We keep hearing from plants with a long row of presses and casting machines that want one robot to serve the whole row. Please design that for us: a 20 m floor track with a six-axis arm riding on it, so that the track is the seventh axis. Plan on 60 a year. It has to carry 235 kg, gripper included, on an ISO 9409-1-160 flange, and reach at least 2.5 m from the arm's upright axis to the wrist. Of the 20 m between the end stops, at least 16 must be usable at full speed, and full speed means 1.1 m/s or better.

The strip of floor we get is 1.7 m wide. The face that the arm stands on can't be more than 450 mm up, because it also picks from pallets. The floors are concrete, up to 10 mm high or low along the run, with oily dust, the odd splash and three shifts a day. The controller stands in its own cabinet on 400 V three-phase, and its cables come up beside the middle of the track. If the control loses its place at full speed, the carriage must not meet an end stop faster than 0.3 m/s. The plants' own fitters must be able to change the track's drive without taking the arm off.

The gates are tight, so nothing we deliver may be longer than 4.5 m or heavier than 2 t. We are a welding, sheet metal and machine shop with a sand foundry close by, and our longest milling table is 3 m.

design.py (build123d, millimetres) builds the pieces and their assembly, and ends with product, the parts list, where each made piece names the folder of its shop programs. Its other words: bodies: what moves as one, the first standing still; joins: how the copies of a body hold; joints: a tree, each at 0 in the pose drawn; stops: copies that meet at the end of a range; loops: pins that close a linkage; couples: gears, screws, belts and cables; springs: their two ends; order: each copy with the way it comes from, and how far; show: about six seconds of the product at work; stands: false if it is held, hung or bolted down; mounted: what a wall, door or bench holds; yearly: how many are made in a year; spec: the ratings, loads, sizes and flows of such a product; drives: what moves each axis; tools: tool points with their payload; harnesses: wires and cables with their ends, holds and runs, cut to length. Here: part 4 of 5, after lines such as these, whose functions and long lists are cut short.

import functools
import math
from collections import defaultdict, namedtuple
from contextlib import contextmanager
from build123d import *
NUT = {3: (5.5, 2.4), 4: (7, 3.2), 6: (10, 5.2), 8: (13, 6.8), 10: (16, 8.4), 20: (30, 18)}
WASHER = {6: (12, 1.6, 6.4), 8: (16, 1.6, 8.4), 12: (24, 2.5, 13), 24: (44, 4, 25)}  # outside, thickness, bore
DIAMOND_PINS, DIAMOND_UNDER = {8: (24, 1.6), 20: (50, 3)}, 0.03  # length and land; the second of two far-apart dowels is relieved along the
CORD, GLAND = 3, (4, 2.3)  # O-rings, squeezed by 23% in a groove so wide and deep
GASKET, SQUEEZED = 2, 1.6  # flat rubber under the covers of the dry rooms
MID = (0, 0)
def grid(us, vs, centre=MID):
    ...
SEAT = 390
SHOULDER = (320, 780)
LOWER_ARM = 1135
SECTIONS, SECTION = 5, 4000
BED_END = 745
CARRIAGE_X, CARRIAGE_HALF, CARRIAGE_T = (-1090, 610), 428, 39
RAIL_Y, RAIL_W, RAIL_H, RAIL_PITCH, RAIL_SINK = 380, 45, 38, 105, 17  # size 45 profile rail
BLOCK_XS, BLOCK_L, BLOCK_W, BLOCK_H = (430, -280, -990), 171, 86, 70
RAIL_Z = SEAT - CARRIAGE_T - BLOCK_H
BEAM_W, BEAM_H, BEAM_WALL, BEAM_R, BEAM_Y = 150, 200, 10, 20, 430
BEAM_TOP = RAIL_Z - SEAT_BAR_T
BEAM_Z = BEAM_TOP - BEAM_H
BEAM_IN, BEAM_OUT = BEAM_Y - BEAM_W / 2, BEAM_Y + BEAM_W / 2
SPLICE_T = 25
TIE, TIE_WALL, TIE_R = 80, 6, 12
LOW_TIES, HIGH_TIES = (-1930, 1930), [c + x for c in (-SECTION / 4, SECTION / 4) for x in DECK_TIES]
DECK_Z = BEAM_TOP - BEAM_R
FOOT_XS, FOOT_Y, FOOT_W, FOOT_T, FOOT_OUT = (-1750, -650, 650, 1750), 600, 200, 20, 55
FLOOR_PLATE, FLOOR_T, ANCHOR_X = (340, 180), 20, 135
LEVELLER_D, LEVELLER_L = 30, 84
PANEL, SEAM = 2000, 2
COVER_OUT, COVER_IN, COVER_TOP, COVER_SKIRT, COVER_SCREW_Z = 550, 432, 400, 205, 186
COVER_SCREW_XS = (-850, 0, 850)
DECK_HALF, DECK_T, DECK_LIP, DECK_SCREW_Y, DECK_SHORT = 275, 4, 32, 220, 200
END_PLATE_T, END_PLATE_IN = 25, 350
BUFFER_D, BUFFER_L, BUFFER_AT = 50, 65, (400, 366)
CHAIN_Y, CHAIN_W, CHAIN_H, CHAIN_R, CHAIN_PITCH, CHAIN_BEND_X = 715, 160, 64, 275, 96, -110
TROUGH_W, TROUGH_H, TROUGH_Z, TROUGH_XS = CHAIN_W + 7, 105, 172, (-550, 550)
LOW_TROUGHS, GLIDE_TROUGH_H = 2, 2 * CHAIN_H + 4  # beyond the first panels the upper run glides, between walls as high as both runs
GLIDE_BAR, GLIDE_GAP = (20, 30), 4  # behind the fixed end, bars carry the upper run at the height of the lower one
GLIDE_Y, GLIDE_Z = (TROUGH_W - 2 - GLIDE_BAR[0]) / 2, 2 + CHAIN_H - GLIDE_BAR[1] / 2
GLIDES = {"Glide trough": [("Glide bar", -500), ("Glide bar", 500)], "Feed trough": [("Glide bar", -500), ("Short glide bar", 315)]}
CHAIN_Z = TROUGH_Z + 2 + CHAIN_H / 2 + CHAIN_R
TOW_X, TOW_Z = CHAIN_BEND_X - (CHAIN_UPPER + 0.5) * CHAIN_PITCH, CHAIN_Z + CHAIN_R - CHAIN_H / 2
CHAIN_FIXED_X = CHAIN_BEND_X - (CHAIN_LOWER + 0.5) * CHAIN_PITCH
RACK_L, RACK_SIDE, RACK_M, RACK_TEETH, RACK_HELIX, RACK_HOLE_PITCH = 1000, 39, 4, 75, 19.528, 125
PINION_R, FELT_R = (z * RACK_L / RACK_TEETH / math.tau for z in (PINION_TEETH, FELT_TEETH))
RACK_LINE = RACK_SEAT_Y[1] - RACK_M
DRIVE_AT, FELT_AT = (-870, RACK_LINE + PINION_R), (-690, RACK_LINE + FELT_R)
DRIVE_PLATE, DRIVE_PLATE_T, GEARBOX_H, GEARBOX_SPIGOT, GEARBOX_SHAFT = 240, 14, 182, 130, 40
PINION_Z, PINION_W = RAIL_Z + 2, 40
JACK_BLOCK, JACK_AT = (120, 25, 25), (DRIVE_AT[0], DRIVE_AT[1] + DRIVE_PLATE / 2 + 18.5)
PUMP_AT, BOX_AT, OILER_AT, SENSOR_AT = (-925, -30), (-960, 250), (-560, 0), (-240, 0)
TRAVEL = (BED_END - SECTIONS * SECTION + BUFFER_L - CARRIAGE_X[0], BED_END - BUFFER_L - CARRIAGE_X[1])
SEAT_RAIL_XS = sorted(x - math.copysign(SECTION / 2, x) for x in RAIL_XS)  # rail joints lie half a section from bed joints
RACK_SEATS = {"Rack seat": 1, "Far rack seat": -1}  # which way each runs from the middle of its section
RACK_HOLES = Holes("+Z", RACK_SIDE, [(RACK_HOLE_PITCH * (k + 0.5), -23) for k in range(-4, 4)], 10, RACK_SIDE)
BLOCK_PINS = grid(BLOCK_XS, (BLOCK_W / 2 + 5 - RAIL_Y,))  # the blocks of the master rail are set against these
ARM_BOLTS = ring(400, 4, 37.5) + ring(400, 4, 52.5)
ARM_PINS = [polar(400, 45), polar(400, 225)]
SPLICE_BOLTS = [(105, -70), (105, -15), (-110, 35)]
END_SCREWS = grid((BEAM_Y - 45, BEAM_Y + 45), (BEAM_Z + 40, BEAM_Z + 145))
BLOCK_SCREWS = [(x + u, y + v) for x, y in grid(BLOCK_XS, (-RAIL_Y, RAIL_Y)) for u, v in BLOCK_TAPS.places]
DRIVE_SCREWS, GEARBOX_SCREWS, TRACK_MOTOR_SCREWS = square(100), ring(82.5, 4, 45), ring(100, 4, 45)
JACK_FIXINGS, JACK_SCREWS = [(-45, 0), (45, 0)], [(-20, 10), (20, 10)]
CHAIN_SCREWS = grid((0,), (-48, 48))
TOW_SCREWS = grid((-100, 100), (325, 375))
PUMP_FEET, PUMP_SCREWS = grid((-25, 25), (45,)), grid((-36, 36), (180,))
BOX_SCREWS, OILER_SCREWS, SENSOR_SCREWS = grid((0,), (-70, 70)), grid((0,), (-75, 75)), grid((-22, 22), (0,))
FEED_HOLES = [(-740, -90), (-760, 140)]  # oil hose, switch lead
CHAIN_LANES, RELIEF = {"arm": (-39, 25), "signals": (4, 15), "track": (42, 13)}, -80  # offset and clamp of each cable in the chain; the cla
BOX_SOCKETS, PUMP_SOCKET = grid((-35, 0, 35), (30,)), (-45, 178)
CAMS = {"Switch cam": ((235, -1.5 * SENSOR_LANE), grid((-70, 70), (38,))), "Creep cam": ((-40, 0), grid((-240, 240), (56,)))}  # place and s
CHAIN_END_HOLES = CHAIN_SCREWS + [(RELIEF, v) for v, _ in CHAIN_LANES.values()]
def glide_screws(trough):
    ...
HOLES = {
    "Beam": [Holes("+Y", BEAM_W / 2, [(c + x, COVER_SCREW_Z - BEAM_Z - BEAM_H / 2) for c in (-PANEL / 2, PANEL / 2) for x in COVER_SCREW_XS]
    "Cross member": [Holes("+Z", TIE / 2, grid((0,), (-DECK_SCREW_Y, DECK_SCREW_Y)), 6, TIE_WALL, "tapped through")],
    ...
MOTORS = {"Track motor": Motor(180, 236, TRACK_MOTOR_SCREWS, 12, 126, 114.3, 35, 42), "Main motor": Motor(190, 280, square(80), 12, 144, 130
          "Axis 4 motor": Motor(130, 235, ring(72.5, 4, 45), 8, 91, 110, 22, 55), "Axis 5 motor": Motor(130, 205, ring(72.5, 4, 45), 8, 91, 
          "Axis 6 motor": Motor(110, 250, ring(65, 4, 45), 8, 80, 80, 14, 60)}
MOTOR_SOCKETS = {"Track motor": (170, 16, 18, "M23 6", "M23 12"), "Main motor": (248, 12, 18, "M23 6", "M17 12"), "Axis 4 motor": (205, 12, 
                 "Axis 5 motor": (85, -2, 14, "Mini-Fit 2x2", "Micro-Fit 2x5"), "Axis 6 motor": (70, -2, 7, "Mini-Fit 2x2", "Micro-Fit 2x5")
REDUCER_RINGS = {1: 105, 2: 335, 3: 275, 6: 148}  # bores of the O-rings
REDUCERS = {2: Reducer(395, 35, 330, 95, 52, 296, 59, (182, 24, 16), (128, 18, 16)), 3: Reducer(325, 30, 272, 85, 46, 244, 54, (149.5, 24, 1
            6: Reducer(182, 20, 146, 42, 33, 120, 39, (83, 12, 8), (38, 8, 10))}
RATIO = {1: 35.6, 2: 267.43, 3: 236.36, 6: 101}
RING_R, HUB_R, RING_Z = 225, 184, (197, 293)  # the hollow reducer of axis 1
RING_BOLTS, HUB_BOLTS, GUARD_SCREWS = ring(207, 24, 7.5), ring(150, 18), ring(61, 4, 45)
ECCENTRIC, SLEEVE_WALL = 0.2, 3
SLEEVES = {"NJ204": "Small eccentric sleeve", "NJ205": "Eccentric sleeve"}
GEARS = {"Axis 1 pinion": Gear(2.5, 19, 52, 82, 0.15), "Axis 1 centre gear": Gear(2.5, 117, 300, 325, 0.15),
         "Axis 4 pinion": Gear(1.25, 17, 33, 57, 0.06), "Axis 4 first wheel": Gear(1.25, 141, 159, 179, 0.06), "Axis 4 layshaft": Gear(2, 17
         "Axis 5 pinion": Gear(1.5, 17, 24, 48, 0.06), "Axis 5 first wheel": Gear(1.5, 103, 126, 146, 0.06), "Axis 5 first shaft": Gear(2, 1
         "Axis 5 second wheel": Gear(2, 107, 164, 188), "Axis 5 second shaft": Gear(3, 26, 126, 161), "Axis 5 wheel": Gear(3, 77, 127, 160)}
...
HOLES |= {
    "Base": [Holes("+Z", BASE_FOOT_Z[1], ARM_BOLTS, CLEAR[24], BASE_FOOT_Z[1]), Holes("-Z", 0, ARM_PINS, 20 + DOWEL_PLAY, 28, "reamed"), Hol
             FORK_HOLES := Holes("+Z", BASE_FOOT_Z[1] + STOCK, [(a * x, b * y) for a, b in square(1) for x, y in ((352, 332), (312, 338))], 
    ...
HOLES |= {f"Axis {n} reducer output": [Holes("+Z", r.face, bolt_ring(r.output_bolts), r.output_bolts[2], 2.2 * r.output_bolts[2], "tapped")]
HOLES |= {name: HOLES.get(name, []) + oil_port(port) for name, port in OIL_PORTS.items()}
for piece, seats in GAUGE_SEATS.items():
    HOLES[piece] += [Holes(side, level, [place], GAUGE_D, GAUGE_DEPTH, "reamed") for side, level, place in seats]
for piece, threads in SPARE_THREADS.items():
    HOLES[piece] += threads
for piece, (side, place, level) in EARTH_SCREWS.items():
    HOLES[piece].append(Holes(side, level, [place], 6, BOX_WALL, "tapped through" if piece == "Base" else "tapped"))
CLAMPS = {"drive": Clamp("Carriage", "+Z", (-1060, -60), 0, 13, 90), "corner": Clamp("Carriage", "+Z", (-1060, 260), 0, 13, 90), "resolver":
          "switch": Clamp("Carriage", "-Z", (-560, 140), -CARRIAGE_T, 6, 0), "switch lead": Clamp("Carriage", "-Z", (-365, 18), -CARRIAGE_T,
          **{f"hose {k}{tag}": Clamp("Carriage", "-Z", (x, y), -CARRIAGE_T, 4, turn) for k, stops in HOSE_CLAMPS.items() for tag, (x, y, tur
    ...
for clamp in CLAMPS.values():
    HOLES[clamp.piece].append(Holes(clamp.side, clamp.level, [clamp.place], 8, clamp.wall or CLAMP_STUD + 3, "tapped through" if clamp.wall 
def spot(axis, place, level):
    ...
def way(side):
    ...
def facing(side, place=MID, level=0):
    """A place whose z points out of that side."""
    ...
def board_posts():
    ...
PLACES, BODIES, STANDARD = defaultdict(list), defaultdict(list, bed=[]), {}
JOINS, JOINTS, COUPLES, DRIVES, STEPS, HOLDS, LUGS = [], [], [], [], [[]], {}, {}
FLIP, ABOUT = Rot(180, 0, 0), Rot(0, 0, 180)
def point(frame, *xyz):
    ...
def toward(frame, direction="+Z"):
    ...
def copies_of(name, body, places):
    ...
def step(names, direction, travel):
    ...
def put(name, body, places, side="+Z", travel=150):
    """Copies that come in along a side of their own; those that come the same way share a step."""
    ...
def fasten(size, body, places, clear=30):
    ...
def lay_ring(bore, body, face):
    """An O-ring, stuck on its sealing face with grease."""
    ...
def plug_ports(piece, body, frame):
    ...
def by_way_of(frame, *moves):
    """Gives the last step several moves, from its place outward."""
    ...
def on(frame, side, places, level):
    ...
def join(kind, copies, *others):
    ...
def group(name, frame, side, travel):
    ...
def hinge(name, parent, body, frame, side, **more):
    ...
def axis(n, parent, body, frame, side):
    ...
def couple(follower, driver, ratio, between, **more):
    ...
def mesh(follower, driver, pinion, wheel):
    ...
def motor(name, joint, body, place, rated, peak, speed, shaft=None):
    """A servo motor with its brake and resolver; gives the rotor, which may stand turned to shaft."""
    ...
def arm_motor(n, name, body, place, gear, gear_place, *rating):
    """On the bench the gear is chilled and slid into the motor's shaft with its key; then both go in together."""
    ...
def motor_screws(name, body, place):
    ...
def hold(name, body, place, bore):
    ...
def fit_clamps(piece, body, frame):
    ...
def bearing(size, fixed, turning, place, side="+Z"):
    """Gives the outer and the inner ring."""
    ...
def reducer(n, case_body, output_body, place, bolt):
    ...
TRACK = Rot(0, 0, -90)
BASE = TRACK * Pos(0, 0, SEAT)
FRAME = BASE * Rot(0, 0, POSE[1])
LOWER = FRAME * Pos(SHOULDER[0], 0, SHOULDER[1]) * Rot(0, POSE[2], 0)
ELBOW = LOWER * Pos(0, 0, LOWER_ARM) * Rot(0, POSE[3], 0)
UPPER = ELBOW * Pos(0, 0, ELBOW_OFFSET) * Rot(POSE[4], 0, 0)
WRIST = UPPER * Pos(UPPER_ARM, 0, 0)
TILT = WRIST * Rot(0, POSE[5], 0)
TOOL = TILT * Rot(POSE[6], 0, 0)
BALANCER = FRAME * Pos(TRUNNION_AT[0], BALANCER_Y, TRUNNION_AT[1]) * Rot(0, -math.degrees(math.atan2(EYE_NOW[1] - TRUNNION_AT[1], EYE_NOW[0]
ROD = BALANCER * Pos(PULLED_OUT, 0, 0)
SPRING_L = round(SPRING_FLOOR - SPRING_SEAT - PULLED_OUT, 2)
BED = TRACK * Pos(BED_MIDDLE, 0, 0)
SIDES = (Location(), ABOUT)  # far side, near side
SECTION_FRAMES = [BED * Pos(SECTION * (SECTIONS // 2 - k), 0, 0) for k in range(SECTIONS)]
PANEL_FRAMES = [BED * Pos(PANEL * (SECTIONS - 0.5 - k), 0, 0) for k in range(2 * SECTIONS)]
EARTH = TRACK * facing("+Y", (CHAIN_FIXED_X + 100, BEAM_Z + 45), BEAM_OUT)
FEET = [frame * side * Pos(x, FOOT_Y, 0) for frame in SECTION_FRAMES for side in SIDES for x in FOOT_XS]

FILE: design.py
def lay_bed():
    plates = put("Floor plate", "bed", FEET)
    for k, frame in enumerate(SECTION_FRAMES):
        pinned = []
        with group(f"section {k + 1}", frame, "+Z", 500):  # MAG fillet welds; stress relieved before seats and splices are milled
            beams = [put("Beam", "bed", frame * Pos(0, BEAM_Y, BEAM_Z + BEAM_H / 2))]
            ties = copies_of("Cross member", "bed", [frame * Pos(x, 0, BEAM_Z + BEAM_R + TIE / 2) * FLIP for x in LOW_TIES] + [frame * Pos(x, 0, DECK_Z - TIE / 2) for x in HIGH_TIES])
            step(ties, toward(frame, "-Y"), 100)
            beams.append(put("Beam", "bed", frame * ABOUT * Pos(0, BEAM_Y, BEAM_Z + BEAM_H / 2), "+Y"))
            join("weld", ties, *beams)
            for beam, side, s in zip(beams, SIDES, (1, -1)):
                for end in (1, -1):
                    last = (k, end) in ((0, 1), (SECTIONS - 1, -1))
                    place = frame * side * facing("+X", (BEAM_Y, BEAM_Z + BEAM_H / 2), s * end * (SECTION - SPLICE_T) / 2)
                    name = "Beam cap" if last else "Splice flange" if s * end > 0 else "Mating flange"
                    flange = put(name, "bed", place, "+Z" if s * end > 0 else "-Z")
                    join("weld", flange, beam)
                    if name == "Splice flange":
                        pinned.append((flange, place))
                feet = put("Foot plate", "bed", [frame * side * Pos(x, FOOT_Y, BEAM_Z - FOOT_T) for x in FOOT_XS], "-Z")
                gussets = put("Gusset", "bed", [frame * side * facing("+X", (BEAM_OUT, BEAM_Z), x + e * (FOOT_W / 2 - 14)) for x in FOOT_XS for e in (-1, 1)], "+X")
                join("weld", feet + gussets, beam)
                for n, foot in enumerate(feet):
                    join("weld", gussets[2 * n:2 * n + 2], foot)
                bars = [("Rail seat", Location()), ("Rail seat", Pos(0, 2 * RAIL_Y) * ABOUT)] if s > 0 else [(name, Location()) for name in RACK_SEATS]
                bars = [put(name, "bed", frame * Pos(0, 0, BEAM_TOP) * place) for name, place in bars]
                join("weld", bars, beam)
                join("weld", *bars)
            join("weld", put("Trough bracket", "bed", [frame * Pos(c + x, BEAM_OUT, TROUGH_Z) * Rot(0, 180, 0) for c in (-PANEL / 2, PANEL / 2) for x in TROUGH_XS], "+Y"), beams[0])
            if k == SECTIONS // 2:
                join("weld", put("Earth stud", "bed", EARTH), beams[0])  # the lug lies between collar and nut
                fasten("ISO4032 M8", "bed", EARTH * Pos(0, 0, 9.5))
            for flange, place in pinned:
                join("press", fasten("ISO2338 20x40", "bed", place * Pos(0, 0, SPLICE_T / 2 - 24)), flange)
            put("Levelling screw nut", "bed", [foot * Pos(0, 0, BEAM_Z) for foot in FEET[8 * k:8 * k + 8]])
            put("Levelling screw", "bed", [foot * Pos(0, 0, FLOOR_T) for foot in FEET[8 * k:8 * k + 8]])
        by_way_of(frame, (-20, 0, 0), (0, 0, 500))
    fasten("ISO4762 M16x100", "bed", [foot * Pos(0, 0, FLOOR_T + LEVELLER_L) for foot in FEET])
    for frame in SECTION_FRAMES[1:]:
        for at in [(s * (BEAM_Y + u), BEAM_Z + BEAM_H / 2 + v) for s in (1, -1) for u, v in SPLICE_BOLTS]:
            fasten("ISO4017 M20x75", "bed", frame * facing("+X", at, SECTION / 2 + SPLICE_T))
            aside = (0, math.copysign(100, at[0] * (abs(at[0]) - BEAM_Y)), 0)
            by_way_of(frame, (80, 0, 0), aside, (0, 0, 300))
            fasten("ISO4032 M20", "bed", frame * facing("-X", at, SECTION / 2 - SPLICE_T))
            by_way_of(frame, (-30, 0, 0), aside, (0, 0, 300))
    # the floor is drilled through the plates once the bed lies straight and level
    anchors = put("Anchor", "bed", [foot * Pos(x, 0, FLOOR_T) for foot in FEET for x in (-ANCHOR_X, ANCHOR_X)])

    racks = [BED * Pos(RACK_L * (k + 0.5), RACK_LINE, RAIL_Z) for k in range(-10, 10)]
    for alternate in (racks[1::2][::-1], racks[::2]):
        put("Rack", "bed", alternate)
    fasten("ISO4762 M8x45", "bed", [p for rack in racks for p in on(rack, "+Z", RACK_HOLES.places, RACK_SIDE - 9)])
    for k, frame in enumerate(SECTION_FRAMES):
        for name in RACK_SEATS:
            join("press", fasten("ISO2338 8x60", "bed", on(frame, "+Z", HOLES[name][-1].places, RAIL_Z + RACK_SIDE - 61)), f"{name}-{k + 1}")
    put("End rail", "bed", [BED * side * Pos((SECTIONS - 0.5) * SECTION / 2, y, RAIL_Z) for side in SIDES for y in (-RAIL_Y, RAIL_Y)])
    for frame in SECTION_FRAMES[1:]:
        put("Rail", "bed", [frame * Pos(SECTION / 2, y, RAIL_Z) for y in (-RAIL_Y, RAIL_Y)])
    fasten("ISO4762 M12x40", "bed", [p for frame in SECTION_FRAMES for p in on(frame, "+Z", grid(SEAT_RAIL_XS, (-RAIL_Y, RAIL_Y)), RAIL_Z + RAIL_H - RAIL_SINK)])

    put("Deck", "bed", [frame * Pos(0, 0, DECK_Z) for frame in PANEL_FRAMES[1:-1]])
    for name, side in zip(("near", "far"), SIDES):
        deck = BED * side * Pos((SECTIONS - 0.5) * PANEL - DECK_SHORT / 2, 0, DECK_Z)
        with group(name + " deck", deck, "+Z", 300):
            put("End deck", "bed", deck)
            for cam, (at, screws) in CAMS.items():
                put(cam, "bed", deck * Pos(*at, DECK_T))
                fasten("ISO4762 M6x16", "bed", on(deck * Pos(*at), "+Z", screws, DECK_T + 3))
                fasten("ISO4032 M6", "bed", on(deck * Pos(*at), "-Z", screws, 0))
    fasten("ISO7380 M6x12", "bed", [p for frame in SECTION_FRAMES for p in on(frame, "+Z", grid(HIGH_TIES, (-DECK_SCREW_Y, DECK_SCREW_Y)), DECK_Z + DECK_T)])
    return plates + anchors


def in_mesh(at, radius, z):
    """The place of a helical gear whose lower face, at z, has a tooth in a gap of the rack."""
    gap = BED_END + (z - RAIL_Z) * math.tan(math.radians(RACK_HELIX))
    return TRACK * Pos(*at, z) * Rot(0, 0, math.degrees((gap - at[0]) % (RACK_L / RACK_TEETH) / radius) - 90)


def build_carriage():
    JOINTS.append({"name": "track", "type": "slide", "on": "bed", "moves": "carriage", "at": point(TRACK, 0, RAIL_Y, RAIL_Z + RAIL_H), "axis": toward(TRACK, "+X"), "range": list(TRAVEL)})
    for x in BLOCK_XS[::-1]:
        put("Guide block", "carriage", [TRACK * Pos(x, y, RAIL_Z) for y in (-RAIL_Y, RAIL_Y)], "+X", BED_END + BLOCK_L - x)
    under = BASE * Pos(0, 0, -CARRIAGE_T)
    with group("carriage plate", BASE, (math.tan(math.radians(RACK_HELIX)), 0, 1), 300):
        carriage = put("Carriage", "carriage", BASE)
        join("press", fasten("ISO2338 10x24", "carriage", on(under, "-Z", BLOCK_PINS, 15)), carriage)
        fit_clamps("Carriage", "carriage", BASE)
        felt = in_mesh(FELT_AT, FELT_R, SEAT - CARRIAGE_T - 67)
        step(copies_of("Felt spindle", "carriage", under * Pos(*FELT_AT)) + copies_of("Felt gear", "felt gear", felt), [0, 0, -1], 60)
        put("Oil distributor", "carriage", under * Pos(*OILER_AT), "-Z")
        fasten("ISO4762 M6x30", "carriage", on(under * Pos(*OILER_AT), "-Z", OILER_SCREWS, -20))
        put("Limit switch", "carriage", under * Pos(*SENSOR_AT), "-Z")
        fasten("ISO4762 M6x40", "carriage", on(under * Pos(*SENSOR_AT), "-Z", SENSOR_SCREWS, -30))
    fasten("ISO4762 M10x40", "carriage", on(BASE, "+Z", BLOCK_SCREWS, -13))
    hinge("felt gear", "carriage", "felt gear", felt, "+Z")
    couple("felt gear", "track", -math.degrees(1 / FELT_R), ["Felt gear-1", "Rack-20"], unit=True)

    for end in SIDES:
        for side, s in zip(SIDES, (1, -1)):
            place = BED * end * side * facing("+X", MID, s * (SECTIONS * SECTION + END_PLATE_T) / 2)
            outer, inner = ("+Z", "-Z")[::s]
            with group(f"end stop {len(PLACES['End plate']) + 1}", place, outer, 150):
                put("End plate", "bed", place)
                put("Buffer", "bed", place * facing(inner, BUFFER_AT, -s * END_PLATE_T / 2))
            fasten("ISO4762 M16x45", "bed", on(place, outer, END_SCREWS, s * END_PLATE_T / 2))

    pinion, case = in_mesh(DRIVE_AT, PINION_R, PINION_Z), BASE * Pos(*DRIVE_AT, DRIVE_PLATE_T)
    with group("track drive", BASE, (math.tan(math.radians(RACK_HELIX)), 0, 1), 135):
        step(copies_of("Gearbox", "carriage", case) + copies_of("Gearbox output", "pinion", pinion * Pos(0, 0, SEAT + DRIVE_PLATE_T - PINION_Z)) + copies_of("Gearbox sun", "track rotor", case), [0, 0, 1], 0)
        put("Drive plate", "carriage", BASE * Pos(*DRIVE_AT), "-Z")
        fasten("ISO4762 M10x30", "carriage", on(case, "-Z", GEARBOX_SCREWS, -DRIVE_PLATE_T))
        put("Pinion", "pinion", pinion, "-Z")
        put("Pinion washer", "pinion", pinion, "-Z")
        fasten("ISO4762 M12x30", "pinion", pinion * facing("-Z", MID, -6))
        join("press", motor("Track motor", "track", "carriage", TRACK_MOTOR, 5400, 10600, 1300), "Gearbox sun-1")  # gripped by the gearbox's own slit hub and its screw
        motor_screws("Track motor", "carriage", TRACK_MOTOR)
    fasten("ISO7089 M12", "carriage", on(case, "+Z", DRIVE_SCREWS, 0))
    fasten("ISO4762 M12x35", "carriage", on(case, "+Z", DRIVE_SCREWS, WASHER[12][1]))
    hinge("pinion", "carriage", "pinion", pinion, "-Z")
    couple("pinion", "track", math.degrees(1 / PINION_R), ["Pinion-1", "Rack-20"], unit=True)
    couple("track rotor", "pinion", 10, ["Gearbox sun-1", "Gearbox output-1"], unit=True)

    jack = BASE * Pos(*JACK_AT)
    put("Jack block", "carriage", jack)
    fasten("ISO4762 M10x45", "carriage", on(jack, "+Z", JACK_FIXINGS, JACK_BLOCK[2]))
    for k, at in enumerate(JACK_SCREWS):
        with group(f"jack screw {k + 1}", jack, "+Y", 50):
            fasten("ISO4762 M10x40", "carriage", jack * facing("+Y", at, DRIVE_AT[1] + DRIVE_PLATE / 2 + 40 - JACK_AT[1]))
            fasten("ISO4032 M10", "carriage", jack * facing("-Y", at, JACK_BLOCK[1] / 2 + NUT[10][1]), 50)
    put("Junction box", "carriage", BASE * Pos(*BOX_AT))
    fasten("ISO4762 M6x12", "carriage", on(BASE * Pos(*BOX_AT), "+Z", BOX_SCREWS, 4))
    put("Tow arm", "carriage", TRACK * Pos(TOW_X, 0))
    fasten("ISO4762 M10x25", "carriage", on(BASE * Pos(TOW_X, 0), "+Z", TOW_SCREWS, 5))


TRACK_MOTOR = BASE * Pos(*DRIVE_AT, DRIVE_PLATE_T + GEARBOX_H) * ABOUT
PUMP = BASE * Pos(*PUMP_AT) * Rot(0, 0, 90)
MOTOR_1 = FRAME * Pos(*MOTOR_1_AT, MOTOR_1_Z) * Rot(0, 0, 45)
MOTOR_2 = FRAME * facing("-Y", SHOULDER, MOTOR_2_Y) * ABOUT
MOTOR_3 = ELBOW * facing("-Y", MID, MOTOR_3_Y)
MOTOR_4 = ELBOW * facing("+X", MOTOR_4_AT, MOTOR_4_X) * Rot(0, 0, -90)
MOTOR_5 = WRIST * facing("-Y", MOTOR_5_AT, MOTOR_5_Y) * ABOUT
MOTOR_6 = TILT * facing("-X", MID, MOTOR_6_X) * ABOUT
RECESS_COVER = FRAME * facing("-Y", MID, RECESS_Y - SQUEEZED)
MEASURING = RECESS_COVER * Pos(*MEASURING_AT, -POST_L) * Rot(0, 180, 0)
BRAKE = RECESS_COVER * Pos(*BRAKE_AT, -POST_L - BOARD_T)

SOCKETS = BASE * facing("-X", (PLATE_YS[2], PLATE_Z), BOX_X[0] - SQUEEZED)
POWER_SOCKET = SOCKETS * Pos(*POWER_SOCKET_AT, LID_T) * Rot(0, 0, -90)


def build_axis_1():
    frame = put("Frame", "frame", FRAME)
    fit_clamps("Frame", "frame", FRAME)
    for place, bore in GROMMETS.values():
        join("press", put(f"Grommet {bore}", "frame", FRAME * facing("-Y", place, BULKHEAD_Y), travel=80), frame)
    axis(1, "carriage", "frame", FRAME * Pos(0, 0, sum(RING_Z) / 2), "+Z")
    join("press", put("Seal 100", "frame", FRAME * facing("-Z", MID, 347)), frame)
    step(copies_of("Axis 1 reducer ring", "frame", FRAME) + copies_of("Axis 1 reducer hub", "carriage", BASE) + copies_of("Axis 1 centre gear", "centre gear", FRAME * Rot(0, 0, 45)), [0, 0, -1], 150)
    fasten("ISO4762 M12x100", "frame", on(FRAME, "-Z", RING_BOLTS, RING_Z[0] + 20))
    for piece in ("Frame", "Axis 1 reducer ring"):
        plug_ports(piece, "frame", FRAME)
    put("Stop pin", "frame", FRAME * Pos(STOP_R, 0), "-Z")
    fasten("ISO4026 M10x20", "frame", FRAME * facing("+X", (0, STOP_SCREW_Z), STOP_R + STOP_GROOVE[0] / 2 + 20))
    put("Base", "carriage", BASE, "-Z")
    fit_clamps("Base", "carriage", BASE)
    plug_ports("Base", "carriage", BASE)
    fasten("ISO4762 M16x60", "carriage", on(BASE, "-Z", HUB_BOLTS, DECK_UNDER))
    lay_ring(REDUCER_RINGS[1], "carriage", BASE * facing("-Z", MID, RING_Z[0] + GLAND[1]))
    put("Guard tube", "carriage", BASE, "-Z", 400)
    fasten("ISO4762 M6x16", "carriage", on(BASE, "-Z", GUARD_SCREWS, RING_Z[0] - 8))
    arm_motor(1, "Main motor", "frame", MOTOR_1, "Axis 1 pinion", MOTOR_1 * FLIP, 4900, 12250, 100)
    hinge("centre gear", "frame", "centre gear", FRAME * Pos(0, 0, 270), "-Z")
    couple("centre gear", "axis 1", RATIO[1], ["Axis 1 centre gear-1", "Axis 1 reducer hub-1"], unit=True)
    mesh("axis 1 rotor", "centre gear", "Axis 1 pinion", "Axis 1 centre gear")


def build_axis_2():
    reducer(2, "frame", "lower arm", FRAME * facing("+Y", SHOULDER, TOWER_Y[1]), "ISO4762 M16x60")
    arm_motor(2, "Main motor", "frame", MOTOR_2, "Axis 2 input gear", MOTOR_2 * FLIP, 7000, 17500, 90)
    put("Oil plug", "frame", on(FRAME, "-Y", OIL_2, MOTOR_2_Y), travel=30)
    put("Lower arm", "lower arm", LOWER, "+Y", 400)
    axis(2, "frame", "lower arm", LOWER * Pos(0, TOWER_Y[1], 0), "+Y")
    fasten("ISO4762 M16x60", "lower arm", on(LOWER, "+Y", bolt_ring(REDUCERS[2].output_bolts), HUB_2_FLOOR))
    fit_clamps("Lower arm", "lower arm", LOWER)
    put("Damper", "lower arm", [LOWER * Rot(0, h.slant, 0) * facing(h.side, h.places[0], h.level) for h in DAMPER_HOLES], travel=15)

    along = facing("+X")
    with group("balancer", BALANCER, "-X", 800):
        shell = put("Balancer housing", "balancer", BALANCER)
        join("press", put("Rod bush", "balancer", BALANCER * facing("+X", MID, BALANCER_X[1] - ROD_BUSH[1])), shell)
        put("Nose plate", "balancer", BALANCER * facing("+X", MID, BALANCER_X[1]))
        fasten("ISO7380 M6x12", "balancer", on(BALANCER, "+X", NOSE_SCREWS, BALANCER_X[1] + LID_T))
        join("press", put("Trunnion bush", "balancer", [BALANCER * facing(side, MID, s * 184) for side, s in (("+Y", 1), ("-Y", -1))]), shell)
        for name in SPRINGS:
            put(name, "balancer", BALANCER * facing("+X", MID, SPRING_FLOOR - SPRING_L), "-Z", 500)
        with group("piston", ROD, "-X", 700):  # a press holds the springs down through the lid until the eye is pinned, and the cap goes on last
            put("Piston rod", "piston rod", ROD * along)
            put("Piston", "piston rod", ROD * along, "-Z")
        with group("rod end", ROD, "+X", 150):
            put("Rod end", "piston rod", ROD * Pos(TRUNNION_R - EYE_R, 0))
            put("Rod nut", "piston rod", ROD * facing("+X", MID, ROD_X[1]), "-Z")
        put("Balancer lid", "balancer", BALANCER, "-X")
        fasten("ISO4762 M12x45", "balancer", on(BALANCER, "-X", BALANCER_SCREWS, LID_X[0]))
    for side in ("+Y", "-Y"):
        pin = FRAME * facing(side, TRUNNION_AT, BALANCER_Y)
        put("Trunnion", "frame", pin, travel=90)
        fasten("ISO4762 M8x20", "frame", on(pin, "+Z", TRUNNION_SCREWS, EAR_OUT + 8))
    pin = put("Eye pin", "lower arm", LOWER * facing("+Y", EYE_AT), travel=300)
    join("snap", put("Circlip", "lower arm", LOWER * facing("-Y", EYE_AT, EYE_GROOVE[1] + 1.5), travel=10), pin)
    fasten("ISO4026 M8x25", "lower arm", LOWER * facing("-X", (EYE_SCREW_Y, EYE_AT[1]), EYE_AT[0] - EYE_FLAT - 25))
    put("Balancer cap", "balancer", BALANCER * facing("-X"))
    fasten("ISO4762 M8x20", "balancer", on(BALANCER, "-X", BALANCER_CAP_SCREWS, -188))
    # the lower arm's eye leads both joints, and holds the stroke to 230
    hinge("balancer", "frame", "balancer", BALANCER, "+Y")
    JOINTS.append({"name": "piston rod", "type": "slide", "on": "balancer", "moves": "piston rod", "at": point(BALANCER, BALANCER_X[1] - 40, 0, 0), "axis": toward(BALANCER, "+X")})


def locate(d, body, frame, side, places, level, piece):
    """A round dowel and a diamond pin, pressed halfway into a joint face."""
    length, (first, second) = DIAMOND_PINS[d][0], on(frame, side, places, level)
    line = (first.inverse() * second).position
    sunk = Pos(0, 0, -length / 2) * Rot(0, 0, math.degrees(math.atan2(line.Y, line.X)))
    join("press", [fasten(f"ISO2338 {d}x{length}", body, first * sunk), put(f"Diamond pin {d}", body, second * sunk, travel=30 + length)], piece)


def build_wrist():
    housing = put("Wrist housing", "upper arm", WRIST)
    axis(5, "upper arm", "tilt", WRIST, "+Y")
    fit_clamps("Wrist housing", "upper arm", WRIST)
    join("press", put("Seal 90", "upper arm", [WRIST * facing(side, MID, s * 94) for side, s in (("+Y", 1), ("-Y", -1))]), housing)
    with group("axis 6", TILT, "+X", 400):
        put("Axis 6 adapter", "tilt", TILT * facing("+X"))
        arm_motor(6, "Axis 6 motor", "tilt", MOTOR_6, "Axis 6 input gear", MOTOR_6 * FLIP, 650, 1500, 190)
        put("Tilt housing", "tilt", TILT, "-X", 320)
        reducer(6, "tilt", "flange", TILT * facing("+X", MID, REDUCER_6_X), "ISO4762 M8x70")
        put("Tool flange", "flange", TOOL * facing("+X"))
        fasten("ISO4762 M10x25", "flange", on(TOOL, "+X", bolt_ring(REDUCERS[6].output_bolts), TOOL_FLOOR))
    axis(6, "tilt", "flange", TOOL * Pos(REDUCER_6_X, 0), "+X")
    for side, s in (("+Y", 1), ("-Y", -1)):
        join("press", bearing("71918", "upper arm", "tilt", WRIST * facing(side, MID, s * 107))[0], housing)
    with group("wheel 5", WRIST, "+Y", 150):
        wheel = put("Axis 5 wheel", "tilt", WRIST * facing("+Y"))
        join("press", fasten("ISO2338 16x40", "tilt", on(TILT, "-Y", TILT_PINS.places, TILT_SEAT + 22)), wheel)
    fasten("ISO4762 M12x80", "tilt", on(TILT, "+Y", TILT_TAPS.places, WHEEL_5_CAP[1] - 13))
    join("press", put("Sealing cap", "tilt", WRIST * facing("+Y", MID, WHEEL_5_CAP[1])), wheel)
    with group("stub", WRIST, "-Y", 150):
        put("Wrist stub", "tilt", TILT * facing("-Y"))
        put("Shim", "tilt", TILT * facing("-Y", MID, -125), "-Z")
    fasten("ISO4762 M8x70", "tilt", on(TILT, "-Y", STUB_BOLTS, -133))
    arm_motor(5, "Axis 5 motor", "upper arm", MOTOR_5, "Axis 5 pinion", WRIST * facing("+Y", MOTOR_5_AT, MOTOR_5_Y), 1324, 3300, 120)
    first, second = WRIST * facing("+Y", SHAFT_5A), WRIST * facing("+Y", SHAFT_5B)
    fit_sleeve("Axis 5 first shaft", first, "upper arm", "NJ204", "-Z", housing)
    fit_sleeve("Axis 5 second shaft", second, "upper arm", "NJ205", "-Z", housing)
    with group("axis 5 gears", WRIST, "+Y", 150):  # lowered in mesh: the second wheel lies between the first shaft's wheel and its outer bearing
        layshaft("Axis 5 first", "Axis 5 first shaft", first, "upper arm", "NJ204", "-Z", WRIST, "-X")
        layshaft("Axis 5 second", "Axis 5 second shaft", second, "upper arm", "NJ205", "+Z", WRIST, "+X")
    mesh("axis 5 second shaft", "axis 5", "Axis 5 second shaft", "Axis 5 wheel")
    mesh("axis 5 first shaft", "axis 5 second shaft", "Axis 5 first shaft", "Axis 5 second wheel")
    mesh("axis 5 rotor", "axis 5 first shaft", "Axis 5 pinion", "Axis 5 first wheel")
    locate(8, "upper arm", WRIST, "+Y", GEAR_COVER_PINS, GEAR_SIDE[0], housing)
    with group("wrist gear cover", WRIST, "+Y", 150):
        cover = put("Wrist gear cover", "upper arm", WRIST)
        fit_sleeve("Axis 5 first shaft", first, "upper arm", "NJ204", "+Z", cover)
        fit_sleeve("Axis 5 second shaft", second, "upper arm", "NJ205", "+Z", cover)
    fasten("ISO4762 M8x45", "upper arm", on(WRIST, "+Y", GEAR_COVER_SCREWS, GEAR_SIDE[1] - 29))
    plug_ports("Wrist gear cover", "upper arm", WRIST)


def end_bearing(name, place, parent, size, side):
    journal = TURNED[name].outside[0 if side == "-Z" else -1]
    join("press", bearing(size, parent, name.lower(), place * Pos(0, 0, journal[1]), side)[1], name + "-1")


def fit_sleeve(name, place, parent, size, side, casting):
    """The eccentric sleeve for the journal at that side of a layshaft."""
    journal = TURNED[name].outside[0 if side == "-Z" else -1]
    join("press", put(SLEEVES[size], parent, place * Pos(0, -ECCENTRIC, journal[1]), "+Z" if side == "-Z" else "-Z", 100), casting)


def layshaft(stage, name, place, parent, size, wheel_side, frame, side):
    """A pinion shaft gets its keyed wheel and both bearings on the bench, with its other end on the anvil; then it goes sideways into mesh."""
    body = name.lower()
    with group(body, frame, side, 150):
        shaft = put(name, body, place)
        put(stage + " key", body, place, "+X", 30)
        join("press", put(stage + " wheel", body, place, wheel_side), shaft)
        end_bearing(name, place, parent, size, "-Z")
        end_bearing(name, place, parent, size, "+Z")
    hinge(body, parent, body, place * Pos(0, 0, TURNED[name].outside[0][2]), "+Z")


def build_upper_arm():
    housing, back = put("Arm housing", "arm housing", ELBOW), ELBOW * facing("-X", AXIS_4)
    axis(3, "lower arm", "arm housing", ELBOW * Pos(0, REDUCER_3_Y, 0), "+Y")
    axis(4, "arm housing", "upper arm", UPPER, "+X")
    fit_clamps("Arm housing", "arm housing", ELBOW)
    join("press", put("Seal 200", "arm housing", UPPER * facing("-X", MID, NOSE_X), "-Z"), housing)
    with group("arm tube", UPPER, "+X", 560):
        shaft = put("Axis 4 shaft", "upper arm", UPPER * facing("+X"))
        put("Arm tube", "upper arm", UPPER, "+X")
        put("Bonded seal", "upper arm", on(UPPER, "-X", TUBE_BOLTS, SHAFT_FLANGE_X), travel=30)
        fasten("ISO4762 M12x80", "upper arm", on(UPPER, "-X", TUBE_BOLTS, SHAFT_FLANGE_X - BONDED_SEAL[3]))
        join("press", bearing("32928", "arm housing", "upper arm", UPPER * facing("-X", MID, 197))[1], shaft)
    put("Preload ring", "upper arm", back, travel=200)
    bearing("32926", "arm housing", "upper arm", back * Pos(0, 0, 117))
    put("Axis 4 key", "upper arm", UPPER * facing("+X"), "+X", 20)
    arm_motor(4, "Axis 4 motor", "arm housing", MOTOR_4, "Axis 4 pinion", ELBOW * facing("-X", MOTOR_4_AT, MOTOR_4_X), 1324, 3300, 170)
    lay = ELBOW * facing("-X", LAYSHAFT_4)
    fit_sleeve("Axis 4 layshaft", lay, "arm housing", "NJ205", "-Z", housing)
    with group("axis 4 gears", ELBOW, "-X", 150):  # lowered in mesh: the wheel lies between the layshaft's wheel and its outer bearing
        join("press", put("Axis 4 wheel", "upper arm", back), shaft)  # put on warm; the fit carries the peak torque
        layshaft("Axis 4 first", "Axis 4 layshaft", lay, "arm housing", "NJ205", "-Z", ELBOW, "-Y")
    put("Shaft nut", "upper arm", back * Pos(0, 0, 223))
    couple("axis 4 layshaft", "axis 4", GEARS["Axis 4 wheel"].z / GEARS["Axis 4 layshaft"].z, ["Axis 4 layshaft-1", "Axis 4 wheel-1"])
    mesh("axis 4 rotor", "axis 4 layshaft", "Axis 4 pinion", "Axis 4 first wheel")
    locate(8, "arm housing", ELBOW, "-X", CASE_PINS, CASE_SPLIT, housing)
    with group("gear case cover", ELBOW, "-X", 150):
        cover = put("Gear case cover", "arm housing", ELBOW)
        fit_sleeve("Axis 4 layshaft", lay, "arm housing", "NJ205", "+Z", cover)
    fasten("ISO4762 M8x45", "arm housing", on(ELBOW, "-X", CASE_SCREWS, CASE_SPLIT - 30))
    join("press", put("Seal 115", "arm housing", ELBOW * facing("+X", AXIS_4, -282), "-Z"), cover)
    put("Guide ring", "arm housing", back)
    fasten("ISO7089 M8", "arm housing", seats := on(ELBOW, "-X", GUIDE_RING_SCREWS, -294))
    fasten("ISO4762 M8x20", "arm housing", [seat * Pos(0, 0, WASHER[8][1]) for seat in seats])
    plug_ports("Gear case cover", "arm housing", ELBOW)
    reducer(3, "arm housing", "lower arm", ELBOW * facing("+Y", MID, REDUCER_3_Y), "ISO4762 M12x50")
    plug_ports("Arm housing", "arm housing", ELBOW)
    arm_motor(3, "Main motor", "arm housing", MOTOR_3, "Axis 3 input gear", MOTOR_3 * FLIP, 4900, 12250, 90)
    with group("wrist", WRIST, "+X", 100):
        build_wrist()
    for k in range(0, len(WRIST_BOLTS), 3):
        fasten("ISO7089 M12", "upper arm", on(UPPER, "-X", WRIST_BOLTS[k:k + 3], TUBE_X[1] - TUBE_FLANGE[1]))
        fasten("ISO4762 M12x50", "upper arm", on(UPPER, "-X", WRIST_BOLTS[k:k + 3], TUBE_X[1] - TUBE_FLANGE[1] - WASHER[12][1]))


def close_arm():
    for side, s in (("+Y", 1), ("-Y", -1)):
        window = UPPER * facing(side, (WINDOW_X, 0), s * WINDOW_Y)
        put("Window gasket", "upper arm", window, travel=30)
        put("Window plate", "upper arm", window * Pos(0, 0, SQUEEZED), travel=30)
        fasten("ISO7380 M6x16", "upper arm", on(window, "+Z", WINDOW_SCREWS, SQUEEZED + LID_T))
    cheek = WRIST * Pos(0, -SQUEEZED)
    put("Wrist gasket", "upper arm", WRIST * facing("-Y", MID, CABLE_SIDE[0]))
    put("Wrist cable cover", "upper arm", cheek, "-Y")
    fasten("ISO4762 M8x25", "upper arm", on(cheek, "-Y", CABLE_COVER_SCREWS, CABLE_SIDE[1] + 33))
    fasten("ISO7380 M8x12", "upper arm", on(cheek, "-Y", PANEL_SCREWS, CABLE_SIDE[1] + PANEL_SINK))  # they close the threads for a dress pack
    put("Recess gasket", "frame", RECESS_COVER * Pos(0, 0, -SQUEEZED), travel=30)
    with group("boards", RECESS_COVER, "+Z", 120):
        cover = put("Recess cover", "frame", RECESS_COVER)
        put("Board post", "frame", on(RECESS_COVER, "-Z", board_posts(), 0))
        fasten("ISO7380 M3x8", "frame", on(RECESS_COVER * Pos(*MEASURING_AT), "+Z", BOARD_SCREWS["Measuring board"], LID_T))
        keys, hatch = RECESS_COVER * Pos(*BRAKE_AT, LID_T), RECESS_COVER * Pos(*HATCH_AT, LID_T)
        join("glue", put("Button strip", "frame", keys), cover)
        put("Button guard", "frame", keys)
        fasten("ISO7380 M3x16", "frame", on(keys, "+Z", BOARD_SCREWS["Brake board"], GUARD_T))
        put("Hatch gasket", "frame", hatch)
        put("Hatch", "frame", hatch * Pos(0, 0, SQUEEZED))
        fasten("ISO7380 M3x8", "frame", on(hatch, "+Z", HATCH_SCREWS, SQUEEZED + LID_T))
        put("Measuring board", "frame", MEASURING)
        put("Brake board", "frame", BRAKE, "-Z")
        fasten("ISO4762 M3x6", "frame", on(RECESS_COVER, "-Z", board_posts(), -POST_L - BOARD_T))
        put("Battery", "frame", RECESS_COVER * facing("-Z", BATTERY_AT))
        fasten("ISO4762 M3x8", "frame", on(RECESS_COVER * Pos(*BATTERY_AT), "-Z", BATTERY_SCREWS, -5))
    fasten("ISO7380 M6x12", "frame", on(RECESS_COVER, "+Z", RECESS_SCREWS, LID_T))
    put("Plate gasket", "carriage", on(BASE, "-X", grid(PLATE_YS, (PLATE_Z,)), BOX_X[0]))
    with group("sockets", SOCKETS, "+Z", 100):
        put("Connector plate", "carriage", SOCKETS)
        put("Power socket", "carriage", POWER_SOCKET)
        fasten("ISO4762 M4x12", "carriage", on(POWER_SOCKET, "+Z", POWER_SOCKET_SCREWS, 5))
        fasten("ISO4032 M4", "carriage", on(POWER_SOCKET, "-Z", POWER_SOCKET_SCREWS, -LID_T))
        put("Round socket", "carriage", on(SOCKETS, "+Z", ROUND_SOCKETS_AT, LID_T))
        put("Socket nut", "carriage", on(SOCKETS, "-Z", ROUND_SOCKETS_AT, 0))
    put("Blank plate", "carriage", on(BASE, "-X", grid(PLATE_YS[:2], (PLATE_Z,)), BOX_X[0] - SQUEEZED))
    fasten("ISO4762 M6x12", "carriage", on(BASE, "-X", PLATE_HOLES.places, BOX_X[0] - SQUEEZED - LID_T))
    put("Box gasket", "carriage", BASE * Pos(0, 0, BOX_Z[1]), travel=40)
    put("Box lid", "carriage", BASE * Pos(0, 0, BOX_Z[1] + SQUEEZED), travel=40)
    fasten("ISO4762 M6x12", "carriage", on(BASE, "+Z", LID_SCREWS, BOX_Z[1] + SQUEEZED + LID_T))


def mount_arm():
    locate(20, "carriage", BASE, "+Z", ARM_PINS, 0, "Carriage-1")
    with group("arm", BASE, "+Z", 600):
        build_axis_1()
        build_axis_2()
        with group("upper arm", ELBOW, "-Y", 400):
            build_upper_arm()
        fasten("ISO4762 M16x55", "lower arm", on(LOWER, "+Y", bolt_ring(REDUCERS[3].output_bolts, (0, LOWER_ARM)), HUB_3_FLOOR))
        close_arm()
    for foot in zip(ARM_BOLTS[:4], ARM_BOLTS[4:]):
        fasten("ISO7089 M24", "carriage", on(BASE, "+Z", foot, BASE_FOOT_Z[1]), 100)
        put("Arm bolt", "carriage", on(BASE, "+Z", foot, BASE_FOOT_Z[1] + 4), travel=180)
    join("snap", put("Power plug", "carriage", POWER_SOCKET, travel=40), "Power socket-1")  # locked by two levers


def fit_pump():
    put("Pump stand", "carriage", PUMP)
    fasten("ISO4762 M8x20", "carriage", on(PUMP, "+Z", PUMP_FEET, 5))
    put("Oil pump", "carriage", PUMP)
    fasten("ISO4762 M6x12", "carriage", on(PUMP, "+Y", PUMP_SCREWS, 5))


def cover_bed():
    covers = [frame * side for side in SIDES for frame in PANEL_FRAMES]
    put("Side cover", "bed", covers, "+Y", 60)
    fasten("ISO7380 M6x12", "bed", [p for cover in covers for p in on(cover, "+Y", grid(COVER_SCREW_XS, (COVER_SCREW_Z,)), BEAM_OUT + 2)], 320)
    troughs = [frame * Pos(0, CHAIN_Y, TROUGH_Z) for frame in PANEL_FRAMES]
    put("Trough", "bed", troughs[:LOW_TROUGHS], "+Y", 220)
    put("Glide trough", "bed", troughs[LOW_TROUGHS:SECTIONS], "+Y", 220)
    for k, place in enumerate(troughs[SECTIONS:]):
        name = "Glide trough" if k else "Feed trough"
        with group(f"glide way {k + 1}", place, "+Y", 220):
            put(name, "bed", place)
            for outer, inner, s in (("+Y", "-Y", 1), ("-Y", "+Y", -1)):
                for bar, x in GLIDES[name]:
                    put(bar, "bed", place * Pos(x, s * GLIDE_Y, GLIDE_Z))
                fasten("ISO4762 M6x30", "bed", on(place, outer, glide_screws(name), s * (TROUGH_W / 2 + 1)))
                seats = on(place, inner, glide_screws(name), s * (GLIDE_Y - GLIDE_BAR[0] / 2))
                fasten("ISO7089 M6", "bed", seats)
                fasten("ISO4032 M6", "bed", [seat * Pos(0, 0, WASHER[6][1]) for seat in seats])  # only snug, and locked, so that the bar can grow
    fasten("ISO7380 M6x12", "bed", [p for frame in PANEL_FRAMES for p in on(frame, "+Z", grid(TROUGH_XS, (CHAIN_Y,)), TROUGH_Z + 2)], 240)


def lay_chain():
    lane = TRACK * Pos(0, CHAIN_Y)
    STEPS[-1].append({"put": copies_of("Chain lower run", "bed", lane) + copies_of("Chain loop", "carriage", lane), "path": [[0, 0, 130], point(TRACK, 0, 300, 0)]})
    for body, x, z, t in (("bed", CHAIN_FIXED_X, TROUGH_Z + 2, 2), ("carriage", TOW_X, TOW_Z, 5)):
        fasten("ISO4762 M8x20", body, on(lane * Pos(x, 0), "+Z", CHAIN_SCREWS, z + 7))
        for name, (y, bore) in CHAIN_LANES.items():
            hold(f"{name} on {body}", body, lane * Pos(x + RELIEF, y, z), bore)
        fasten("ISO4032 M8", body, on(lane * Pos(x, 0), "-Z", CHAIN_END_HOLES, z - t))


ON_THE_FLOOR = lay_bed()
build_carriage()
cover_bed()
lay_chain()
mount_arm()
fit_pump()


# ---- Wiring
# All supplies come from the controller's cabinet, which fuses each of them, and whose stop circuit opens the motor contactors and drops the brakes:
#   400 V servo outputs: at full continuous torque axes 1 and 3, 14 A; axis 2, 16 A; axis 4, 7 A; axis 5, 5 A; axis 6, 4.5 A, by the arm's power cable; the track, 12 A, by a cable of its own, with peaks limited to 45 N m to spare its gearbox
#   24 V brake release, 0.8 A a brake: the arm's on doubled cores through the brake board's diodes, which leaves 22.5 V at axis 6; the track's in its motor cable
#   24 V for the hand release buttons, live only while the cabinet's key switch stands on release
#   24 V, 0.2 A for the measuring board, which reads all seven resolvers at 8 kHz, chains the PTCs and answers on an RS-422 link; its battery keeps the turn counts
#   24 V, 1 A for the oil pump and the end switches, through the junction box; both creep channels go to the stop circuit's own speed monitor,
#     which trips above 0.25 m/s on the cam, so that the buffers meet 63 J at most; the cam's edge is also the track's home
#   earth: a core to each motor, and so to its link; one to the connector's own earth terminal, and on to base and lower arm; a lead of its own to the bed
MOTOR_COPIES = {1: ("Main motor-1", MOTOR_1), 2: ("Main motor-2", MOTOR_2), 3: ("Main motor-3", MOTOR_3), 4: ("Axis 4 motor-1", MOTOR_4), 5: ("Axis 5 motor-1", MOTOR_5),
                6: ("Axis 6 motor-1", MOTOR_6), 7: ("Track motor-1", TRACK_MOTOR)}
MOTOR_WIRES = {1: (4, 14), 2: (4, 16), 3: (4, 14), 4: (1.5, 7), 5: (1, 5), 6: (0.75, 4.5), 7: (2.5, 12)}  # mm2, amps
ARM_AXES, BRAKE_AMPS, BRAKE_CORE = range(1, 7), 0.8, 0.5
COLOURS = ("white", "brown", "green", "yellow", "grey", "pink", "blue", "red", "black", "violet")  # DIN 47100
LINK_NETS = [("+24V", 0.2), ("GND", 0.2), ("RX_A", 0.02), ("RX_B", 0.02), ("TX_Y", 0.02), ("TX_Z", 0.02), ("PTC0", 0.01), ("PTC7", 0.01)]
BRAKE_NETS = [("BRAKE_24V", BRAKE_AMPS)] + [("BRAKE_0V", 3 * BRAKE_AMPS)] * 2 + [("RELEASE", 3 * BRAKE_AMPS)] * 2
BRAKE_LINK_NETS = [(f"BRAKE{n}", BRAKE_AMPS) for n in ARM_AXES] + [("BRAKE_0V", 3 * BRAKE_AMPS)] * 2
SWITCH_NETS = [("AUX_24V", 0.1), ("CREEP_A", 0.01), ("AUX_0V", 0.1), ("CREEP_B", 0.01), ("OVERTRAVEL", 0.01)]
PUMP_NETS = [("PUMP", 0.9), ("OIL_LOW", 0.01), ("PUMP_0V", 0.9)]
POWER_PINS = dict.fromkeys((1, 2, 3, 7), (1, 2, 6, 3, 4, 5))  # U, V, W, earth, brake plus and minus on the six-pole M23 servo socket, whose third contact leads and is bonded to the shell


def phase_nets(n):
    return [(phase + str(n), MOTOR_WIRES[n][1]) for phase in "UVW"] + [("PE", 0)]


def feedback_nets(n):
    nets = [(net, 0.02) for net in ("EXCITE", "GND", f"SIN{n}", "GND", f"COS{n}", "GND", f"PTC{n - 1}", f"PTC{n}")]
    return nets + ([(f"BRAKE{n}", BRAKE_AMPS), ("BRAKE_0V", BRAKE_AMPS)] if n in ARM_AXES else [])


def cable(size, start, end, nets, first=1, kind="screened robot cable", earth=False, pins=None):
    """Cores from pin first onward at its start, and on pins, or from pin 1, at its end; earth: one more core, to the plug's own terminal."""
    heavy = {net: f" {mm2} mm2" for n, (mm2, _) in MOTOR_WIRES.items() if mm2 > size for net, _ in phase_nets(n)[:3]}
    heavy |= {net: f" {BRAKE_CORE} mm2" for net, _ in BRAKE_LINK_NETS if BRAKE_CORE > size}
    colour = lambda k, net: "green-yellow" if net == "PE" else ("black" if size > 0.5 else COLOURS[k]) + heavy.get(net, "")
    cores = [[net, str(first + k), str(pins[k] if pins else k + 1), colour(k, net), round(amps, 2)] for k, (net, amps) in enumerate(nets)] + [["PE", "PE", "PE", "green-yellow 4 mm2", 0]] * earth
    return {"kind": f"{len(cores)}x{size} {kind}", "from": start, "to": end, "cores": cores}


def end(copy, by, frame, side, place, level, **more):
    return {"on": copy, "by": by, "at": point(frame, *spot(side, place, level)), "out": toward(frame, side), **more}


def motor_ends(n, leave=None):
    copy, frame = MOTOR_COPIES[n]
    name = copy.rsplit("-", 1)[0]
    height, stand, spacing, *plugs = MOTOR_SOCKETS[name]
    more = {"exit": toward(frame, leave)} if leave else {"row": toward(frame)}
    return {f"{use} {n}": end(copy, plug, frame, "+X", (v, height), MOTORS[name].side / 2 + stand, keyed="labelled with its axis", **more) for use, plug, v in zip(("power", "feedback"), plugs, (-spacing, spacing))}


def run(start, length, finish, frame=None, *places):
    return [start, length, *(point(frame, *p) for p in places), finish]

def tied(*way_of_run):
    return {"via": run(*way_of_run), "cover": "ties"}


def harness(name, ends, runs, cables, **more):
    passed = [stop for r in runs for stop in (r["via"] if isinstance(r, dict) else r)]
    return {"name": name, "ends": ends, "holds": {key: held for key, held in HOLDS.items() if key in passed}, "runs": runs, "cables": cables, **more}


def through_chain(lane, name, ends, runs, cables, **more):
    """A harness that comes from the cabinet at the middle of the track."""
    cabinet = {"by": "open", "at": point(TRACK, CHAIN_FIXED_X + RELIEF - 750, CHAIN_Y + CHAIN_LANES[lane][0], 30), "out": toward(TRACK, "+X")}
    length = round(2 * (CHAIN_BEND_X - RELIEF) - CHAIN_FIXED_X - TOW_X + math.pi * CHAIN_R)
    in_chain = {"via": run(lane + " on bed", length, lane + " on carriage", TRACK, (CHAIN_BEND_X + CHAIN_R, CHAIN_Y + CHAIN_LANES[lane][0], CHAIN_Z)), "chain": True}
    return harness(name, {"cabinet": cabinet, **ends}, [run("cabinet", 775, lane + " on bed"), in_chain, *runs], cables, **more)


def oil_hose(name, start, finish, runs):
    return harness(name, {"from": start, "to": finish}, runs, [{"kind": "PU hose 4x2.5", "d": 4, "from": "from", "to": "to"}], after="Cap screw M10x40-1")


def outlet(side, y):
    return end("Oil distributor-1", "fitting", BASE, side, (y, -CARRIAGE_T - 12), OILER_AT[0] + 15 * way(side)[0])


def block_hose(k, side, y, lengths):
    """From that side of the distributor to the nearer end cap of guide block k."""
    cap, stops = "+X" if side == "-X" else "-X", ["from", *(name for name in CLAMPS if name.startswith(f"hose {k}")), "to"]
    port = end(f"Guide block-{k}", "fitting", PLACES["Guide block"][k - 1], cap, (0, 54), BLOCK_L / 2 * way(cap)[0])
    return oil_hose(f"Oil to block {k}", outlet(side, y), port, [run(*leg) for leg in zip(stops, lengths, stops[1:])])


def round_socket(k, inside):
    if inside:
        return end("Connector plate-1", "M23 12", SOCKETS, "-Z", ROUND_SOCKETS_AT[k - 1], LID_T - 14, drawn=f"Round socket-{k}", keyed="coded inserts", after="Blank plate-1")
    return end(f"Round socket-{k}", "M23 12", SOCKETS, "+Z", ROUND_SOCKETS_AT[k - 1], LID_T + 18, keyed="coded inserts")


def box_socket(k, by):
    return end("Junction box-1", by, BASE * Pos(*BOX_AT), "+X", BOX_SOCKETS[k], 55)


def on_board(name, ref):
    return {"board": name + " board-1", "ref": ref, "keyed": "labelled, and cut to reach only its own header"}


def in_recess(name, ref):
    return on_board(name, ref) | {"fitted_in_place": True}


def bulkhead(plug):
    return spot("Y", GROMMETS[plug][0], BULKHEAD_Y + BULKHEAD_T)


def earth_lug(piece, side, rise=0):
    screw, seat = LUGS[piece]
    return end(screw, "ring M6", seat, side, MID, 0, row=toward(seat)) | {"out": toward(seat, (*way(side)[:2], rise))}


HOLDS |= {name: {"at": point(FRAME, 100, -5, z), "along": toward(FRAME, "+X")} for name, z in (("breakout", 500), ("fork", 535))}
HARNESSES = [
    harness("Arm",
            {"power": end("Connector plate-1", "heavy-duty 32", POWER_SOCKET, "-Z", MID, -14, drawn="Power socket-1", amps=16, after="Blank plate-1"), "link": round_socket(1, True), "track feedback": round_socket(2, True),
             **{ref: in_recess("Measuring", ref) for ref in HEADERS}, "brakes": in_recess("Brake", "J1"), "base earth": earth_lug("Base", "-X"), "arm earth": earth_lug("Lower arm", "-Y", 0.6),
             **motor_ends(1, "-Z"), **motor_ends(2), **motor_ends(3), **motor_ends(4, "+Z"), **motor_ends(5), **motor_ends(6)},
            [tied("power", 165, "box"), run("link", 210, "box"), run("track feedback", 155, "box"), run("power", 150, "base earth"), run("lower hub", 245, "arm earth", LOWER, (15, 260, 105)),
             run("box", 1000, "column", BASE, (-310, -20, 80), (-150, -110, 45), (-30, -70, 70), (0, -5, 160), (0, 5, 280)),  # untied and greased: each cable twists over its whole metre
             run("column", 225, "power 1"), run("column", 285, "recess", FRAME, (15, -15, 480), (35, -95, 510)),
             run("J2", 265, "fork", FRAME, bulkhead("J2"), (225, -60, 540)), run("fork", 250, "feedback 1", FRAME, (10, 15, 510)), run("fork", 235, "recess", FRAME, (30, -50, 525), (30, -100, 520)),
             run("recess", 360, "power 2", FRAME, (55, -300, 700)), run("recess", 340, "feedback 2", FRAME, (55, -300, 680)),
             run("column", 148, "breakout"), run("breakout", 148, "tower"),
             *(run("breakout", length, plug, FRAME, (x, -70, z), bulkhead(plug)) for plug, length, x, z in (("J1", 270, 215, 500), ("J5", 265, 215, 480), ("brakes", 250, 185, 520))),
             *(run("tower", length, plug, FRAME, (x, -55, z), bulkhead(plug)) for plug, length, x, z in (("J3", 354, 205, 400), ("J4", 348, 175, 392))),
             tied("tower", 820, "lower hub", FRAME, (190, 290, 460), (330, 400, 520), (420, 380, 690)),
             tied("lower hub", 1030, "upper hub", LOWER, (50, 330, 250), (35, 320, 600), (10, 320, 940)),
             tied("upper hub", 1000, "over nose", ELBOW, (-120, 370, 60), (-90, 440, 230), (90, 340, 350)),
             tied("over nose", 350, "beside nose", ELBOW, (188, 0, 352), (186, -115, 310)),
             run("beside nose", 278, "power 3", ELBOW, (232, -192, 55)), run("beside nose", 230, "feedback 3"), run("beside nose", 225, "power 4"), run("beside nose", 195, "feedback 4"),
             tied("beside nose", 560, "gear case", ELBOW, (175, -250, 70), (60, -330, 45)),
             tied("gear case", 1780, "neck", ELBOW, (-370, -250, 75), (-435, -130, 135), (-370, -20, 190), (-200, 0, 200), (600, 0, 200)),
             run("neck", 110, "power 5"), run("neck", 112, "feedback 5"),
             *(run("neck", 730, plug, WRIST, (-485, -40, z), (-460, -110, z), (-380, -140, z), (-200, -150, 5 * z), (-50, -165, z), (0, -110, z)) for plug, z in (("power 6", -7), ("feedback 6", 7)))],
            [*(cable(MOTOR_WIRES[n][0], "power", f"power {n}", phase_nets(n), 4 * n - 3, pins=POWER_PINS.get(n)) for n in ARM_AXES), cable(1, "power", "brakes", BRAKE_NETS, 25, "robot cable"),
             *(cable(0.25, f"J{(n + 3) // 2}", f"feedback {n}", feedback_nets(n), 1 if n % 2 else 11) for n in ARM_AXES),
             cable(0.25, "link", "J1", LINK_NETS), cable(0.25, "track feedback", "J5", feedback_nets(7))],
            wires=[["PE", "power.PE", lug + ".1", "4 mm2 green-yellow"] for lug in ("base earth", "arm earth")], after="Cap screw M16x55-1"),
    harness("Brake link", {"buttons": on_board("Brake", "J2"), "board": on_board("Measuring", "J6")}, [run("buttons", 95, "board")], [], after="Brake board-1",
            wires=[[net, f"buttons.{k + 1}", f"board.{k + 1}", "AWG20 " + COLOURS[k], round(amps, 1)] for k, (net, amps) in enumerate(BRAKE_LINK_NETS)]),
    harness("Battery lead", {"cell": end("Battery-1", "lead", RECESS_COVER, "-Z", BATTERY_AT, -36), "board": on_board("Measuring", "J7")}, [run("cell", 130, "board")], [], after="Battery-1",
            wires=[["VBAT", "cell.1", "board.1", "AWG24 red", 0.01], ["GND", "cell.2", "board.2", "AWG24 black", 0.01]]),
    through_chain("arm", "Arm supply", {"hood": end("Power socket-1", "heavy-duty 32", POWER_SOCKET, "+X", (0, 60), 72, drawn="Power plug-1", amps=16)},
                  [run("arm on carriage", 725, "hood", BASE, (-745, 620, 362), (-760, 440, 360), (-690, 230, 320))],
                  [cable(2.5, "cabinet", "hood", [net for n in ARM_AXES for net in phase_nets(n)] + BRAKE_NETS, earth=True)]),
    through_chain("signals", "Signals", {"link": round_socket(1, False), "junction": box_socket(2, "M12 8")},
                  [run("signals on carriage", 815, "link", BASE, (-800, 660, 310), (-830, 420, 180), (-790, 270, 85)), run("signals on carriage", 705, "junction", BASE, (-810, 650, 290), (-800, 380, 90))],
                  [cable(0.25, "cabinet", "link", LINK_NETS), cable(0.5, "cabinet", "junction", SWITCH_NETS + PUMP_NETS, 9)], after="Arm bolt-8"),
    through_chain("track", "Track supply", {"motor": motor_ends(7, "-Z")["power 7"]},
                  [run("track on carriage", 850, "corner", BASE, (-850, 710, 300), (-1030, 460, 110)), run("corner", 321, "drive"), run("drive", 425, "motor")],
                  [cable(2.5, "cabinet", "motor", phase_nets(7) + [("BRAKE7", BRAKE_AMPS), ("BRAKE_0V", BRAKE_AMPS)], pins=POWER_PINS[7])]),
    harness("Track resolver", {"motor": motor_ends(7, "-Z")["feedback 7"], "base": round_socket(2, False)},
            [run("motor", 440, "resolver"), run("resolver", 455, "base", BASE, (-990, 45, 22), (-890, 100, 40), (-790, 125, 58))], [cable(0.25, "base", "motor", feedback_nets(7))], after="Arm bolt-8"),
    harness("Bed earth", {"cabinet": {"by": "open", "at": point(EARTH, -80, 0, 330), "out": toward(EARTH, "-Z")}, "stud": end("Earth stud-1", "ring M8", EARTH, "-X", (0, 8), 0, row=toward(EARTH))},
            [run("cabinet", 375, "stud")], [], wires=[["PE", "cabinet.1", "stud.1", "10 mm2 green-yellow"]], after="Earth stud-1"),
    harness("Pump lead", {"junction": box_socket(0, "M12 4"), "pump": end("Oil pump-1", "M12 4", PUMP, "+X", PUMP_SOCKET, 37)}, [run("junction", 270, "pump")], [cable(0.34, "junction", "pump", PUMP_NETS, kind="cable")]),
    harness("Switch lead", {"junction": box_socket(1, "M12 5"), "sensor": end("Limit switch-1", "lead", BASE, "-X", (SENSOR_AT[1], -CARRIAGE_T - 19), SENSOR_AT[0] - 30)},
            [run("junction", 460, "switch", BASE, (-790, 220, 50), (*FEED_HOLES[1], 5), (*FEED_HOLES[1], -CARRIAGE_T), (-700, 140, -75)), run("switch", 245, "switch lead"), run("switch lead", 99, "sensor")],
            [cable(0.34, "junction", "sensor", SWITCH_NETS, kind="cable")]),
    oil_hose("Oil feed", end("Oil pump-1", "fitting", PUMP, "-Z", (-15, -75), 160, after="Oil pump-1"), outlet("-X", 0),
             [run("from", 445, "to", BASE, (*FEED_HOLES[0], 5), (*FEED_HOLES[0], -CARRIAGE_T), (-670, -35, -60))]),
    oil_hose("Oil to felt gear", outlet("-X", -50), end("Felt spindle-1", "fitting", BASE, "+Y", (FELT_AT[0], -CARRIAGE_T - 12), FELT_AT[1] + 11), [run("from", 256, "to")]),
    *(block_hose(k, side, y, lengths) for k, side, y, lengths in ((1, "-X", -25, (314, 205)), (2, "-X", 50, (248, 247)), (3, "+X", -55, (204, 204)), (4, "+X", 55, (204, 204)),
                                                                  (5, "+X", -30, (262, 290, 236, 196)), (6, "+X", 30, (262, 290, 236, 196)))),
]


# ---- Materials and bought parts
S235, SHEET, IRON, ALLOY, C45, GEAR_STEEL, ACETAL = "mild steel S235", "steel DC01", "ductile iron", "aluminium A356", "steel C45", "case-hardening steel 16MnCr5", "acetal (POM)"
RUBBER = "rubber NBR"
TRACK_PAINT, ARM_PAINT = "#d9dadf paint", "#e9eaec paint"
